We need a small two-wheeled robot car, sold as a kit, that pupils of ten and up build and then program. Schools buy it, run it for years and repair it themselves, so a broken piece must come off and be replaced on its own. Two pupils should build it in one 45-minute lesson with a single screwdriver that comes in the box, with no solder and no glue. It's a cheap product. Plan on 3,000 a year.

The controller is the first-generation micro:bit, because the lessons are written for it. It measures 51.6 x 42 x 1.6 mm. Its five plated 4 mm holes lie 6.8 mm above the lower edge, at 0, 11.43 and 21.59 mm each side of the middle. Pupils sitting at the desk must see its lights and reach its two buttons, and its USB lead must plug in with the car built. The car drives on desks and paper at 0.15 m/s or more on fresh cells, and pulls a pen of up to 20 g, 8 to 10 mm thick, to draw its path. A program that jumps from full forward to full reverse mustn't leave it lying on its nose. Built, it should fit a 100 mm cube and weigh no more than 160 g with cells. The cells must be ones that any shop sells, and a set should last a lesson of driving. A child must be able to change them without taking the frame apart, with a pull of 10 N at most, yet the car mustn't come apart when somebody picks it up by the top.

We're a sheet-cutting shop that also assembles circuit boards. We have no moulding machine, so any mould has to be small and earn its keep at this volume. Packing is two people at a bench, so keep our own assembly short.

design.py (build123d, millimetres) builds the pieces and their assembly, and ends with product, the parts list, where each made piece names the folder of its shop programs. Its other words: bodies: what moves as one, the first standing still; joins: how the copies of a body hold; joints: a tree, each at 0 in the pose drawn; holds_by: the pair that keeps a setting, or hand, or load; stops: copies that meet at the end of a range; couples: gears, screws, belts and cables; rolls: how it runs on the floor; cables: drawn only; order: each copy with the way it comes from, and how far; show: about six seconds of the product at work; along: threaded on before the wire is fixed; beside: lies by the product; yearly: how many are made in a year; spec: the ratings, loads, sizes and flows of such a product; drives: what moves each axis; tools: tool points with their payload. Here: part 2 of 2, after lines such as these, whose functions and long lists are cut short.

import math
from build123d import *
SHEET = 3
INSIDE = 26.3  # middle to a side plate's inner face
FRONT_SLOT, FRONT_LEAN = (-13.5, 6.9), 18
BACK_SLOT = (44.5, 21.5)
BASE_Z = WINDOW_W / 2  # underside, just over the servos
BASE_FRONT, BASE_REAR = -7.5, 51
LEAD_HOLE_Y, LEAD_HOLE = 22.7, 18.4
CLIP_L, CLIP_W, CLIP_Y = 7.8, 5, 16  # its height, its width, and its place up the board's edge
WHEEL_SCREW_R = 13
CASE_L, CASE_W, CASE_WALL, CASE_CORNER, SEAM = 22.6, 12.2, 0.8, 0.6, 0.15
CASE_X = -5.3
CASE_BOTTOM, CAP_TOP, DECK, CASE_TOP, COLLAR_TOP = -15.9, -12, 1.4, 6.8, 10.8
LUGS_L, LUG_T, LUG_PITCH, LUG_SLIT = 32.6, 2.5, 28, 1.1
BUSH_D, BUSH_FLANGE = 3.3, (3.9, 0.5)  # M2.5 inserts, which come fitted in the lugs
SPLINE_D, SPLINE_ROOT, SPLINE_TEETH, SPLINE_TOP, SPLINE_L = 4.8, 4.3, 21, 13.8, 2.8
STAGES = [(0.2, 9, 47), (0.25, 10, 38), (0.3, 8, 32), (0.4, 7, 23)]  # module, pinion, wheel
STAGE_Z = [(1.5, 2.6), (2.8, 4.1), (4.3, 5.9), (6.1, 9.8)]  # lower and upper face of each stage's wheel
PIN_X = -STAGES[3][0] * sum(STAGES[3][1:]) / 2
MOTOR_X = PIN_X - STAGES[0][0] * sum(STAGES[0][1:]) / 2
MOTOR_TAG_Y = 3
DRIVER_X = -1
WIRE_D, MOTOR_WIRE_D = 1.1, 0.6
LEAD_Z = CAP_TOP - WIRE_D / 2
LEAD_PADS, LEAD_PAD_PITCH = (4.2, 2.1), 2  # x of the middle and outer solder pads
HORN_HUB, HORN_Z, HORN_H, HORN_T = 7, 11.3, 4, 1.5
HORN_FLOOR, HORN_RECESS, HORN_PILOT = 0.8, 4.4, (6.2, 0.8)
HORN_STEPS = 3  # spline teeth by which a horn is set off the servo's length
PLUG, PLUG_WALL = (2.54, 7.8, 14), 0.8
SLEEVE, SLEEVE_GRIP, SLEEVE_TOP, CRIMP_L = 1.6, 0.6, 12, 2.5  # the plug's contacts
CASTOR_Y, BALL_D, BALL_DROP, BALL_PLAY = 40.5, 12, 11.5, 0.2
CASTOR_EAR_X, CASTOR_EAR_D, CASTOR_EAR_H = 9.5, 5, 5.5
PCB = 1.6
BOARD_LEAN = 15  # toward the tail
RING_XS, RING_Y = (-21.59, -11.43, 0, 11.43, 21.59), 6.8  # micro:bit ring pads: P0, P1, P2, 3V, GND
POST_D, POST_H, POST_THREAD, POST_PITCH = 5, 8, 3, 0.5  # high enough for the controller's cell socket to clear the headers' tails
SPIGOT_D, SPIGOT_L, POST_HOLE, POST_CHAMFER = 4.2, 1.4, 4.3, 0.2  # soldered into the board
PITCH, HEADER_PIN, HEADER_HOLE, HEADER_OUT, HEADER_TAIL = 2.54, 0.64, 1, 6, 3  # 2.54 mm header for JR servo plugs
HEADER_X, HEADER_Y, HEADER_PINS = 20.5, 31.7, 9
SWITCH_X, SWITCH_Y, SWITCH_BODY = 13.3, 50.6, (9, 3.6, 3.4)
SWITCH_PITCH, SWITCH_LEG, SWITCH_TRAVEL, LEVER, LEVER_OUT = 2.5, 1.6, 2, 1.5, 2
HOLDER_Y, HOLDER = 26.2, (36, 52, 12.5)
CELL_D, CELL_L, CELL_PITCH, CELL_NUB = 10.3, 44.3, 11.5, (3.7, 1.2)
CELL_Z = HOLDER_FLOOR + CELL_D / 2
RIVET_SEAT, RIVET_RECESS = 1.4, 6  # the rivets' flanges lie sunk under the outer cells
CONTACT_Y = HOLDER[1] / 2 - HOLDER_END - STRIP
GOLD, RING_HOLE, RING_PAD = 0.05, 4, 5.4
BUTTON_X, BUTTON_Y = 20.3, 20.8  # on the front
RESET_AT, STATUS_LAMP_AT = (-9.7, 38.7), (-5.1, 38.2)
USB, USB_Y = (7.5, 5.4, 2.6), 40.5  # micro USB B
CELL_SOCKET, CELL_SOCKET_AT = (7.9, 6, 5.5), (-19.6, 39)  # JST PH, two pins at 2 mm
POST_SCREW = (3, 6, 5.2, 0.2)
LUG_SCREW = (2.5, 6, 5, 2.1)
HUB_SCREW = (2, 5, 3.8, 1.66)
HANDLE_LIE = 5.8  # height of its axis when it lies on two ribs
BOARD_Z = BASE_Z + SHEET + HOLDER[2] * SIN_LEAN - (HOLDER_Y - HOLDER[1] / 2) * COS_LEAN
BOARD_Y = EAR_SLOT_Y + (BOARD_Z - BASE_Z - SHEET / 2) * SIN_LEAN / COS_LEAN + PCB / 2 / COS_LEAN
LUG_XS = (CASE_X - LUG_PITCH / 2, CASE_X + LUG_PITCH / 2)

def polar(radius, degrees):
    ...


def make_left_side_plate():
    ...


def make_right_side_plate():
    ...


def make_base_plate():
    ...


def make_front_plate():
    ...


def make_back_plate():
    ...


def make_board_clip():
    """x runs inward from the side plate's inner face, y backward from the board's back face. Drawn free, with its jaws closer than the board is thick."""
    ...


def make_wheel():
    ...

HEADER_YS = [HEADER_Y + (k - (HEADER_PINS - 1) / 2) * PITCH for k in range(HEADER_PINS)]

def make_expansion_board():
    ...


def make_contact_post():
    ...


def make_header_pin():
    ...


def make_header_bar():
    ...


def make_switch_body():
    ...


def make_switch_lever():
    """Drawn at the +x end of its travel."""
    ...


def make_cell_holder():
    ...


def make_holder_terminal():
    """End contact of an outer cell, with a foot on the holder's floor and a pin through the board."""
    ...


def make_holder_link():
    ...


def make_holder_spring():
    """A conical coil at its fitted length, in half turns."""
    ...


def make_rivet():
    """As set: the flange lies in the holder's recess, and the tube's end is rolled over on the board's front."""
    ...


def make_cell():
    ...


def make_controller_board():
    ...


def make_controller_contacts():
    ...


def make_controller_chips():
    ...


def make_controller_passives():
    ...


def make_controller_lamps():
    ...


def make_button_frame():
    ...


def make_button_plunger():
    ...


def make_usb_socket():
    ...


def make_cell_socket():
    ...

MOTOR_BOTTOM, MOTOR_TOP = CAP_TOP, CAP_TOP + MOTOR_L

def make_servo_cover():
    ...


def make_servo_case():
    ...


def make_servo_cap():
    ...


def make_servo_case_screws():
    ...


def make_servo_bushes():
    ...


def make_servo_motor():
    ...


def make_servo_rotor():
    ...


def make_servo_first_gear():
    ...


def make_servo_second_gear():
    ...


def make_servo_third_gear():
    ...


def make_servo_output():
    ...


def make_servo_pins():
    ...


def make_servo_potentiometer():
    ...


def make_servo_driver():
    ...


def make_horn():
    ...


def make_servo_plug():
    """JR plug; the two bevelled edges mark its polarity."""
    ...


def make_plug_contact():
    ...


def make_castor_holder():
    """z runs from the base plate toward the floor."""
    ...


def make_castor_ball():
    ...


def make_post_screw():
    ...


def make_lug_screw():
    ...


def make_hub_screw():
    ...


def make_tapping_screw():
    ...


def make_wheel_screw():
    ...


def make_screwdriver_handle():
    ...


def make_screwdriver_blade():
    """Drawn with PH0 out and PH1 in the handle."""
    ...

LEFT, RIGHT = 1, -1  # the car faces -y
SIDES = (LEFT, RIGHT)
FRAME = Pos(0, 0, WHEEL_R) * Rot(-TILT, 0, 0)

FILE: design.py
BOARD = FRAME * Pos(0, BOARD_Y, BOARD_Z) * Rot(90 - BOARD_LEAN, 0, 0)
CONTROLLER = BOARD * Pos(0, 0, PCB + POST_H)
TRAY = BOARD * Pos(0, HOLDER_Y, 0) * Rot(0, 180, 0)
CASTOR = FRAME * Pos(0, CASTOR_Y, BASE_Z) * Rot(180, 0, 0)
FLIP, HALF_TURN = Rot(0, 180, 0), Rot(0, 0, 180)
SERVO = {side: FRAME * Plane((side * (INSIDE - LUG_T), 0, 0), (0, -1, 0), (side, 0, 0)).location for side in SIDES}
HORN = {side: SERVO[side] * Rot(0, 0, -side * HORN_STEPS * 360 / SPLINE_TEETH) for side in SIDES}
WHEEL = {side: HORN[side] * Pos(0, 0, HORN_Z + HORN_H) for side in SIDES}
PLUG_AT = {side: BOARD * Pos(side * HEADER_X, HEADER_YS[1], -PITCH) * FLIP * Rot(0, 0, 90 + 90 * side) for side in SIDES}
SWITCH_AT = [BOARD * Pos(side * SWITCH_X, SWITCH_Y, PCB) for side in (1, -1)]  # power, channel selector
BUTTON_AT = [*[CONTROLLER * Pos(side * BUTTON_X, BUTTON_Y, PCB - GOLD) for side in (-1, 1)], CONTROLLER * Pos(*RESET_AT, GOLD) * FLIP * Rot(0, 0, 90)]
CELL_AT = [TRAY * Pos(k * CELL_PITCH, 0, CELL_Z) * Rot(-90 if k else 90, 0, 0) for k in (-1, 0, 1)]
SCREWDRIVER = Pos(143, -57, HANDLE_LIE) * Rot(0, 0, -18.5) * Rot(-90, 0, 90)


def seat(screw, hole):
    """How far a countersunk head's top stands above the edge of the hole that it bears on."""
    return screw[3] + (screw[2] - hole) / 2


def lying(x, y, heading, rim, rim_z, tip, tip_z):
    """A spare screw on the table, on the rim of its head and on its tip."""
    dip = math.atan2(rim - tip, rim_z - tip_z)
    return Pos(x, y, rim * math.cos(dip) - rim_z * math.sin(dip)) * Rot(0, 0, heading) * Rot(0, math.degrees(dip) - 90, 0)


def lying_countersunk(screw, x, y, heading):
    d, length, head, land = screw
    return lying(x, y, heading, head / 2, -land, d / 2, 0.3 - length)


def lying_tapping(screw, x, y, heading):
    d, length, head, _ = screw
    return lying(x, y, heading, head / 2, 0, d / 2, 0.8 * d - length)


if __name__ == "__main__":
    clip, wheel, post, rivet, cell, horn, plug = make_board_clip(), make_wheel(), make_contact_post(), make_rivet(), make_cell(), make_horn(), make_servo_plug()
    bar, pin, contact, switch, lever = make_header_bar(), make_header_pin(), make_plug_contact(), make_switch_body(), make_switch_lever()
    terminal, link, spring = make_holder_terminal(), make_holder_link(), make_holder_spring()
    button, plunger = make_button_frame(), make_button_plunger()
    cover, case, cap, case_screws, bushes = make_servo_cover(), make_servo_case(), make_servo_cap(), make_servo_case_screws(), make_servo_bushes()
    motor, rotor, gear_pins, pot, driver = make_servo_motor(), make_servo_rotor(), make_servo_pins(), make_servo_potentiometer(), make_servo_driver()
    first, second, third, output = make_servo_first_gear(), make_servo_second_gear(), make_servo_third_gear(), make_servo_output()
    post_screw, lug_screw, hub_screw, tapping, wheel_screw = make_post_screw(), make_lug_screw(), make_hub_screw(), make_tapping_screw(), make_wheel_screw()
    assembly = Compound(children=[
        FRAME * Pos(0, 0, BASE_Z) * make_base_plate(),  # Base plate-1
        SERVO[LEFT] * Pos(0, 0, LUG_T) * HALF_TURN * make_left_side_plate(),  # Left side plate-1
        SERVO[RIGHT] * Pos(0, 0, LUG_T) * make_right_side_plate(),  # Right side plate-1
        FRAME * Pos(0, *FRONT_SLOT) * Rot(90 - FRONT_LEAN, 0, 0) * Pos(0, 0, -SHEET / 2) * make_front_plate(),  # Front plate-1
        FRAME * Pos(0, *BACK_SLOT) * Rot(90, 0, 0) * Pos(0, 0, -SHEET / 2) * make_back_plate(),  # Back plate-1
        *[BOARD * Pos(s * INSIDE, CLIP_Y) * Rot(-90, 90 + 90 * s, 0) * clip for s in SIDES],  # Board clip
        *[WHEEL[s] * wheel for s in SIDES],  # Wheel
        *[HORN[s] * horn for s in SIDES],  # Horn
        *[HORN[s] * Pos(0, 0, SPLINE_TOP + HORN_FLOOR) * hub_screw for s in SIDES],  # Hub screw
        *[WHEEL[s] * Pos(x, 0, -HORN_T) * FLIP * wheel_screw for s in SIDES for x in (WHEEL_SCREW_R, -WHEEL_SCREW_R)],  # Wheel screw
        *[SERVO[s] * cover for s in SIDES],  # Servo cover
        *[SERVO[s] * case for s in SIDES],  # Servo case
        *[SERVO[s] * cap for s in SIDES],  # Servo cap
        *[SERVO[s] * case_screws for s in SIDES],  # Servo case screws
        *[SERVO[s] * bushes for s in SIDES],  # Servo lug bushes
        *[SERVO[s] * Pos(MOTOR_X, 0) * motor for s in SIDES],  # Servo motor
        *[SERVO[s] * Pos(MOTOR_X, 0) * rotor for s in SIDES],  # Servo rotor
        *[SERVO[s] * gear_pins for s in SIDES],  # Servo gear pins
        *[SERVO[s] * Pos(PIN_X, 0) * first for s in SIDES],  # Servo first gear
        *[SERVO[s] * second for s in SIDES],  # Servo second gear
        *[SERVO[s] * Pos(PIN_X, 0) * third for s in SIDES],  # Servo third gear
        *[SERVO[s] * output for s in SIDES],  # Servo output gear
        *[SERVO[s] * pot for s in SIDES],  # Servo potentiometer
        *[SERVO[s] * driver for s in SIDES],  # Servo driver board
        *[PLUG_AT[s] * plug for s in SIDES],  # Servo plug
        *[PLUG_AT[s] * Pos(0, -s * k * PITCH) * contact for s in SIDES for k in (-1, 0, 1)],  # Plug contact
        *[SERVO[s] * Pos(x, 0, LUG_T + SHEET) * lug_screw for s in SIDES for x in LUG_XS],  # Lug screw
        CASTOR * make_castor_holder(),  # Castor holder-1
        CASTOR * Pos(0, 0, BALL_DROP) * make_castor_ball(),  # Castor ball-1
        *[FRAME * Pos(s * CASTOR_EAR_X, CASTOR_Y, BASE_Z + SHEET) * tapping for s in SIDES],  # Tapping screw
        BOARD * make_expansion_board(),  # Expansion board-1
        *[BOARD * Pos(x, RING_Y, PCB) * post for x in RING_XS],  # Contact post
        *[BOARD * Pos(s * HEADER_X, HEADER_Y) * FLIP * bar for s in SIDES],  # Header bar
        *[BOARD * Pos(s * HEADER_X, y) * FLIP * pin for s in SIDES for y in HEADER_YS],  # Header pin
        *[at * switch for at in SWITCH_AT],  # Slide switch
        *[at * lever for at in SWITCH_AT],  # Switch lever
        TRAY * make_cell_holder(),  # Cell holder-1
        *[TRAY * turn * terminal for turn in (Pos(), HALF_TURN)],  # Holder terminal
        *[TRAY * turn * link for turn in (Pos(), HALF_TURN)],  # Holder link
        *[at * Pos(0, 0, -CONTACT_Y) * spring for at in CELL_AT],  # Holder spring
        *[at * Pos(0, 0, CONTACT_Y - CELL_L) * cell for at in CELL_AT],  # Cell
        *[TRAY * Pos(-s * CELL_PITCH, 0, RIVET_SEAT) * rivet for s in SIDES],  # Rivet
        CONTROLLER * make_controller_board(),  # Controller board-1
        CONTROLLER * make_controller_contacts(),  # Controller contacts-1
        CONTROLLER * make_controller_chips(),  # Controller chips-1
        CONTROLLER * make_controller_passives(),  # Controller passives-1
        CONTROLLER * make_controller_lamps(),  # Controller LEDs-1
        *[at * button for at in BUTTON_AT],  # Button frame
        *[at * plunger for at in BUTTON_AT],  # Button plunger
        CONTROLLER * Pos(0, USB_Y, GOLD) * FLIP * make_usb_socket(),  # USB socket-1
        CONTROLLER * Pos(*CELL_SOCKET_AT, GOLD) * FLIP * make_cell_socket(),  # Cell socket-1
        *[CONTROLLER * Pos(x, RING_Y, PCB + seat(POST_SCREW, RING_HOLE)) * post_screw for x in RING_XS],  # Post screw
        SCREWDRIVER * make_screwdriver_handle(),  # Screwdriver handle-1
        SCREWDRIVER * make_screwdriver_blade(),  # Screwdriver blade-1
        *[lying_countersunk(POST_SCREW, *at) * post_screw for at in ((94, -75, 76), (82, -43, 240), (76, -59, 262), (98, -58, 139))],  # Post screw
        lying_tapping(HUB_SCREW, 86.5, -65.5, 18) * hub_screw,  # Hub screw-3
    ])


# ---------------------------------------------------------------- product

def spot(frame, x=0, y=0, z=0):
    return [round(v, 3) for v in (frame * Pos(x, y, z)).position]


def way(frame, x, y, z):
    return [round(v, 5) for v in ((frame * Pos(x, y, z)).position - frame.position).normalized()]


def copies(name, first, last):
    return [f"{name}-{k}" for k in range(first, last + 1)]


def nth_set(name, each, n):
    return copies(name, each * (n - 1) + 1, each * n)


def thread(male, d, pitch, start, end):
    return {"male": male, "d": d, "pitch": pitch, "from": start, "to": end}


def countersunk(name, screw, pitch):
    d, length, head, land = screw
    return {"bought": name, "material": "steel", "finish": "nickel", "threads": [thread(True, d, pitch, [0, 0, -land - (head - d) / 2], [0, 0, -length])]}


def unit(name, parts):
    return {piece: {"bought": name, "material": material, "finish": finish, "grams": grams} for piece, material, finish, grams in parts}


FROSTED, BLUE = "#e3e4e6 plastic", "#2c3fb0 plastic"
SERVO_FIXED = ["Servo case", "Servo cover", "Servo cap", "Servo case screws", "Servo lug bushes", "Servo motor", "Servo gear pins", "Servo potentiometer", "Servo driver board"]
GEAR_TRAIN = [("rotor", "Servo rotor", MOTOR_X), ("first gear", "Servo first gear", PIN_X), ("second gear", "Servo second gear", 0), ("third gear", "Servo third gear", PIN_X), ("wheel", "Servo output gear", 0)]
CONTROLLER_PARTS = ["Controller board-1", "Controller contacts-1", "Controller chips-1", "Controller passives-1", "Controller LEDs-1", "USB socket-1", "Cell socket-1", *copies("Button frame", 1, 3), *copies("Button plunger", 1, 3)]
HANDS = [("left", LEFT, 1), ("right", RIGHT, 2)]
BESIDE = ["Screwdriver handle-1", "Screwdriver blade-1", *copies("Post screw", 6, 9), "Hub screw-3"]

pieces = {
    **{name: {"folder": name.lower().replace(" ", "_"), "material": "PETG", "finish": FROSTED}
       for name in ("Base plate", "Left side plate", "Right side plate", "Front plate", "Back plate", "Wheel")},
    "Board clip": {"folder": "board_clip", "material": "acetal (POM)", "finish": FROSTED, "flexible": True},
    "Expansion board": {"folder": "expansion_board", "material": "FR4", "finish": "white plastic"},  # white solder mask
    "Contact post": {"folder": "contact_post", "material": "brass C360", "finish": "tin", "threads": [thread(False, POST_THREAD, POST_PITCH, [0, 0, POST_H], [0, 0, -SPIGOT_L])]},
    **unit("hobby servo micro 9 g, turns on and on, 4.8 V 0.6 A stall, 0.14 N m", [
        ("Servo cover", "ABS", BLUE, 1.0), ("Servo case", "ABS", BLUE, 1.4), ("Servo cap", "ABS", BLUE, 0.45),
        ("Servo case screws", "steel", "nickel", 0.6), ("Servo lug bushes", "brass", "nickel", 0.2),
        ("Servo motor", "steel and ferrite", "zinc steel", 2.3), ("Servo rotor", "copper and steel", "copper", 1.2), ("Servo gear pins", "steel", "steel", 0.15),
        ("Servo first gear", "acetal (POM)", "white plastic", 0.1), ("Servo second gear", "acetal (POM)", "white plastic", 0.15),
        ("Servo third gear", "acetal (POM)", "white plastic", 0.2), ("Servo output gear", "acetal (POM)", "white plastic", 0.4),
        ("Servo potentiometer", "phenolic and steel", "black plastic", 0.5), ("Servo driver board", "FR4", "green paint", 0.3)]),
    **unit("servo horn, two arms, 21-tooth spline 4.8", [("Horn", "acetal (POM)", "white plastic", 0.4)]),
    **unit("JR servo plug, 3 ways at 2.54 mm, 3 A, on the servo's 250 mm lead", [("Servo plug", "PA6", "black plastic", 0.2), ("Plug contact", "phosphor bronze", "tin", 0.1)]),
    **unit("ball castor 12, four-claw plastic holder, 2 screws, 2 kg", [("Castor holder", "acetal (POM)", FROSTED, 1.8), ("Castor ball", "bearing steel", "chrome", 7.1)]),
    **unit("pin header 1x9, 2.54 mm pitch, straight, 3 A", [("Header bar", "PBT", "black plastic", 0.18), ("Header pin", "brass", "gold", 0.04)]),
    **unit("slide switch SPDT, 9 x 3.6, 2 mm travel, right angle, surface mount, 12 V 0.1 A", [("Slide switch", "steel", "zinc steel", 0.3), ("Switch lever", "acetal (POM)", "black plastic", 0.03)]),
    **unit("battery holder 3 x AAA, 52 x 36 x 12.5, two solder pins, two fixing holes, springs 7 free, 4.5 V 2 A", [
        ("Cell holder", "PP", "black plastic", 5.5), ("Holder terminal", "spring steel", "nickel", 0.17), ("Holder link", "spring steel", "nickel", 0.35), ("Holder spring", "spring steel", "nickel", 0.1)]),
    **unit("micro:bit V1 controller module, 3.3 V 30 mA, 25 LEDs, radio, compass, accelerometer", [
        ("Controller board", "FR4", "black paint", 6.1), ("Controller contacts", "copper", "gold", 0.3), ("Controller chips", "epoxy", "#2a2a2c plastic", 0.25),
        ("Controller passives", "ceramic", "tin", 0.1), ("Controller LEDs", "epoxy", "#e8332a plastic", 0.05), ("Button frame", "steel", "zinc steel", 0.25),
        ("Button plunger", "PA6", "black plastic", 0.03), ("USB socket", "stainless steel", "nickel", 0.3), ("Cell socket", "PA6", "#ece4cf plastic", 0.3)]),
    **unit("cross-head screwdriver, reversible blade PH0 and PH1, 4 mm hexagon x 75", [("Screwdriver handle", "PS", "clear", 4.3), ("Screwdriver blade", "steel", "nickel", 7.2)]),
    **unit("tubular rivet 3 x 0.5 x 5, DIN 7340, steel, grips 3.2", [("Rivet", "steel", "zinc steel", 0.2)]),
    "Cell": {"bought": "CELL AAA", "finish": "#b4783c paint", "grams": 11.5},
    "Post screw": countersunk("countersunk screw M3x6, cross recess, small head", POST_SCREW, POST_PITCH),
    "Lug screw": {"bought": "ISO7045 M2.5x6", "finish": "nickel"},
    "Hub screw": {"bought": "TAPPING 2x5", "finish": "nickel"},
    "Tapping screw": {"bought": "TAPPING 2x8", "finish": "nickel"},
    "Wheel screw": {"bought": "TAPPING 1.2x4", "finish": "nickel"},
}
pieces["Servo lug bushes"]["threads"] = [thread(False, LUG_SCREW[0], 0.45, [x, 0, LUG_T], [x, 0, -BUSH_FLANGE[1]]) for x in LUG_XS]
pieces["Holder spring"]["flexible"] = True
pieces["Rivet"]["set"] = True

# Each lead turns back between the servos, rises through the base and lies in a coil, which pays out when the board is lifted
LEAD_X, COIL_Y, COIL_R, COIL_Z, COIL_QUARTERS = 3.5, 33.5, 8.2, 15, 14


def lead(side, k):
    """One wire of a servo's flat lead, from its driver board to the plug; k counts from the middle wire."""
    rise, x = k * (WIRE_D + 0.05), side * LEAD_X
    end = (FRAME.inverse() * PLUG_AT[side] * Pos(0, 0, PLUG[2])).position
    step = (end.Z - 2 - COIL_Z) / COIL_QUARTERS
    pad, gate = (LEAD_PADS[abs(k)], -side * k * LEAD_PAD_PITCH), (CASE_X + CASE_L / 2, -side * rise)
    turn_r = (INSIDE - LUG_T + LEAD_Z - LEAD_X) / 2
    points = [["frame", spot(SERVO[side], *at, LEAD_Z), way(FRAME, 0, -1, 0)] for at in (pad, gate)]
    points.append(["frame", spot(FRAME, x + side * turn_r, -gate[0] - turn_r - WIRE_D, rise), way(FRAME, -side, 0, 0)])
    points += [["frame", spot(FRAME, x, y, rise), way(FRAME, 0, 1, 0)] for y in (-gate[0], LEAD_HOLE_Y - LEAD_HOLE / 3)]
    points.append(["frame", spot(FRAME, x, LEAD_HOLE_Y + 2.5 - rise, BASE_Z + SHEET / 2 + rise / 4), way(FRAME, 0, 0.25, 1)])
    for quarter in range(COIL_QUARTERS + 1):
        out, ahead = polar(COIL_R, 180 - 90 * quarter), polar(1, 90 - 90 * quarter)
        points.append(["frame", spot(FRAME, x + side * (COIL_R + out.X), COIL_Y + out.Y, COIL_Z + step * quarter + rise), way(FRAME, side * ahead.X, ahead.Y, 0.08)])
    return points + [["frame", spot(PLUG_AT[side], 0, -side * k * PITCH, z), way(PLUG_AT[side], 0, 0, -1)] for z in (PLUG[2], SLEEVE_TOP - CRIMP_L)]


def motor_wire(side, tag):
    z = CAP_TOP - MOTOR_WIRE_D / 2
    return [["frame", spot(SERVO[side], x, tag * MOTOR_TAG_Y, z), way(FRAME, 0, 1, 0)] for x in (DRIVER_X - 3.5, MOTOR_X + 0.2)]


def side_steps(hand, side, n):
    out, inward = [side, 0, 0], [-side, 0, 0]
    servo = [f"{name}-{n}" for name in (*SERVO_FIXED, *[gear for _, gear, _ in GEAR_TRAIN])]
    return [
        {"group": f"{hand} wheel", "steps": [
            {"put": [f"Wheel-{n}"]},
            {"put": [f"Horn-{n}"], "from": inward, "travel": 10},
            {"put": nth_set("Wheel screw", 2, n), "from": inward, "travel": 12}]},
        {"group": f"{hand} side", "steps": [
            {"put": [f"{hand.capitalize()} side plate-1"]},
            {"put": [f"Board clip-{n}"], "from": out, "travel": 15},
            {"put": servo, "from": inward, "travel": 20},
            {"put": nth_set("Lug screw", 2, n), "from": out, "travel": 12}]}]


FRONT, BACK, UPWARD, DOWNWARD = way(BOARD, 0, 0, 1), way(BOARD, 0, 0, -1), way(FRAME, 0, 0, 1), way(FRAME, 0, 0, -1)

product = {
    "name": "Two-wheeled classroom robot car",
    "yearly": 3000,
    "pieces": pieces,
    "bodies": {
        "frame": ["Base plate-1"],
        **{f"{hand} {body}": [f"{gear}-{n}"] for hand, _, n in HANDS for body, gear, _ in GEAR_TRAIN[:-1]},
        **{f"{hand} wheel": [f"Servo output gear-{n}", f"Horn-{n}", f"Wheel-{n}", f"Hub screw-{n}", *nth_set("Wheel screw", 2, n)] for hand, _, n in HANDS},
        "ball": ["Castor ball-1"],
        "power lever": ["Switch lever-1"],
        "selector lever": ["Switch lever-2"],
    },
    "joins": [
        *[[f"{plate} plate-1", f"{side} side plate-1", "snap"] for plate in ("Front", "Back") for side in ("Left", "Right")],
        *[[f"Board clip-{n}", f"{hand.capitalize()} side plate-1", "snap"] for hand, _, n in HANDS],
        *[[clip, "Expansion board-1", "clamp"] for clip in copies("Board clip", 1, 2)],
        *[[cell, "Cell holder-1", "snap"] for cell in copies("Cell", 1, 3)],
        *[[part, "Expansion board-1", "solder"] for part in (*copies("Contact post", 1, 5), *copies("Header pin", 1, 2 * HEADER_PINS), *copies("Slide switch", 1, 2), *copies("Holder terminal", 1, 2))],
        *[[rivet, "Expansion board-1", "stake"] for rivet in copies("Rivet", 1, 2)],
        *[[f"Plug contact-{3 * n + k}", f"Header pin-{HEADER_PINS * n + k}", "press"] for n in (0, 1) for k in (1, 2, 3)],  # sprung sleeves that pull off by hand
    ],
    "joints": [
        *[{"name": f"{hand} {body}", "type": "hinge", "on": "frame", "moves": f"{hand} {body}", "at": spot(SERVO[side], x, 0, z), "axis": [1, 0, 0]}
          for hand, side, _ in HANDS for (body, _, x), z in zip(GEAR_TRAIN, (MOTOR_TOP, *[sum(faces) / 2 for faces in STAGE_Z]))],
        {"name": "castor", "type": "hinge", "on": "frame", "moves": "ball", "at": spot(CASTOR, 0, 0, BALL_DROP), "axis": [1, 0, 0]},  # the ball rolls every way
        *[{"name": name, "type": "slide", "on": "frame", "moves": f"{name} lever", "at": spot(SWITCH_AT[n - 1], 0, 0, SWITCH_BODY[2] / 2), "axis": [-1, 0, 0],
           "range": [0, SWITCH_TRAVEL], "holds_by": [f"Switch lever-{n}", f"Slide switch-{n}"]} for name, n in (("power", 1), ("selector", 2))],
    ],
    "stops": [{"joint": name, "at": at, "between": [f"Switch lever-{n}", f"Slide switch-{n}"]} for name, n in (("power", 1), ("selector", 2)) for at in (0, SWITCH_TRAVEL)],
    "couples": [{"follows": f"{hand} {fast[0]}", "drive": f"{hand} {slow[0]}", "ratio": -teeth / pinion, "between": [f"{fast[1]}-{n}", f"{slow[1]}-{n}"]}
                for hand, _, n in HANDS for fast, slow, (_, pinion, teeth) in reversed(list(zip(GEAR_TRAIN, GEAR_TRAIN[1:], STAGES)))],
    "drives": [{"joint": f"{hand} wheel", "by": [f"Servo cover-{n}", f"Servo output gear-{n}"], "rated": 0.04, "peak": 0.13, "speed": 620} for hand, _, n in HANDS],  # at 4.5 V
    "tools": [{"on": "Base plate-1", "at": spot(FRAME, 0, BASE_REAR + 5, BASE_Z), "payload_kg": 0.02}],  # the pupil's own pen, tied into the fork with a rubber band
    "rolls": {"along": [0, -1, 0], "wheels": [["left wheel", "Wheel-1"], ["right wheel", "Wheel-2"], ["castor", "Castor ball-1"]]},
    # Cells, 4.5 V, 1.2 A with both wheels stalled: the holder's two solder pins, a 1.5 A resettable fuse, and a series MOSFET that blocks reversed cells.
    # Switched rail, 4.5 V, 1.2 A: the power switch drives the gate of a second P-channel MOSFET; off, it cuts both drives and the regulator.
    # 3.3 V rail, 0.1 A: low-dropout regulator, then a Schottky diode, the 3V and GND posts and their screws to the controller (3.05 V, 30 mA; compass and accelerometer are on it).
    # The diode keeps the controller's USB supply from the regulator and the servos.
    # Supply ports, the middle three pins of each header: ground, 3.3 V, and the switched rail through a 0.1 A resettable fuse, which also guards a servo plugged one pin too high.
    # Left servo: port P1; right servo: port P2. Brown is ground, red the switched rail (0.6 A stalled), orange the pulse.
    # Each servo's own driver board feeds its motor through two wires. There are no brakes or encoders.
    "cables": [
        *[{"d": WIRE_D, "finish": finish, "through": lead(side, k)} for side in SIDES for k, finish in ((1, "#5a2e1c plastic"), (0, "#c0281e plastic"), (-1, "#e07818 plastic"))],
        *[{"d": MOTOR_WIRE_D, "finish": "#c0281e plastic", "through": motor_wire(side, tag)} for side in SIDES for tag in (1, -1)],
    ],
    "order": [
        {"group": "electronics", "steps": [
            {"put": ["Expansion board-1"]},
            {"put": copies("Contact post", 1, 5), "from": FRONT, "travel": 10},
            *[{"put": [f"Slide switch-{n}", f"Switch lever-{n}"], "from": FRONT, "travel": 10} for n in (1, 2)],
            *[{"put": [f"Header bar-{n}", *nth_set("Header pin", HEADER_PINS, n)], "from": BACK, "travel": 10} for n in (1, 2)],
            {"put": ["Cell holder-1", *copies("Holder terminal", 1, 2), *copies("Holder link", 1, 2), *copies("Holder spring", 1, 3)], "from": BACK, "travel": 20},
            {"put": copies("Rivet", 1, 2), "from": BACK, "travel": 20},
            {"put": CONTROLLER_PARTS, "from": FRONT, "travel": 15},
            {"put": copies("Post screw", 1, 5), "from": FRONT, "travel": 12},
            {"put": copies("Cell", 1, 3), "from": BACK, "travel": 20},
            # The plugs are drawn up through the closed frame's base, and go on the end pins while the board is still in the hand.
            *[{"put": [f"Servo plug-{n}", *nth_set("Plug contact", 3, n)], "from": BACK, "travel": 15} for n in (1, 2)]]},
        {"group": "base", "steps": [
            {"put": ["Base plate-1"]},
            {"put": ["Castor holder-1", "Castor ball-1"], "from": DOWNWARD, "travel": 15},
            {"put": copies("Tapping screw", 1, 2), "from": UPWARD, "travel": 12}]},
        *side_steps(*HANDS[0]),
        *side_steps(*HANDS[1]),
        # The frame is built lying on its left side, so that each plate stands square on its shoulders; the right side meets the two long tongues first, then the base's tabs.
        {"put": ["@left side"]},
        {"put": ["@base"], "from": [RIGHT, 0, 0], "travel": 35},
        {"put": ["Front plate-1", "Back plate-1"], "from": [RIGHT, 0, 0], "travel": 70},
        {"put": ["@right side"], "from": [RIGHT, 0, 0], "travel": 35},
        *[{"put": [put], "from": [side, 0, 0], "travel": 15} for hand, side, n in HANDS for put in (f"@{hand} wheel", f"Hub screw-{n}")],
        {"put": ["@electronics"], "from": way(BOARD, 0, 1, 0), "travel": 50},
        {"put": BESIDE[:2], "from": [0, 0, 1], "travel": 20},
        {"put": BESIDE[2:], "from": [0, 0, 1], "travel": 20},
    ],
    "beside": BESIDE,
    "show": [
        {"move": {"power": SWITCH_TRAVEL}, "seconds": 0.6},
        {"light": True, "seconds": 0.4},
        {"move": {"roll": 150}, "seconds": 2},
        {"move": {"roll": -50}, "seconds": 2},
        {"move": {"roll": 0}, "seconds": 1},
    ],
    "spec": {"grams": 145, "volts": 4.5, "watts": 2},
}
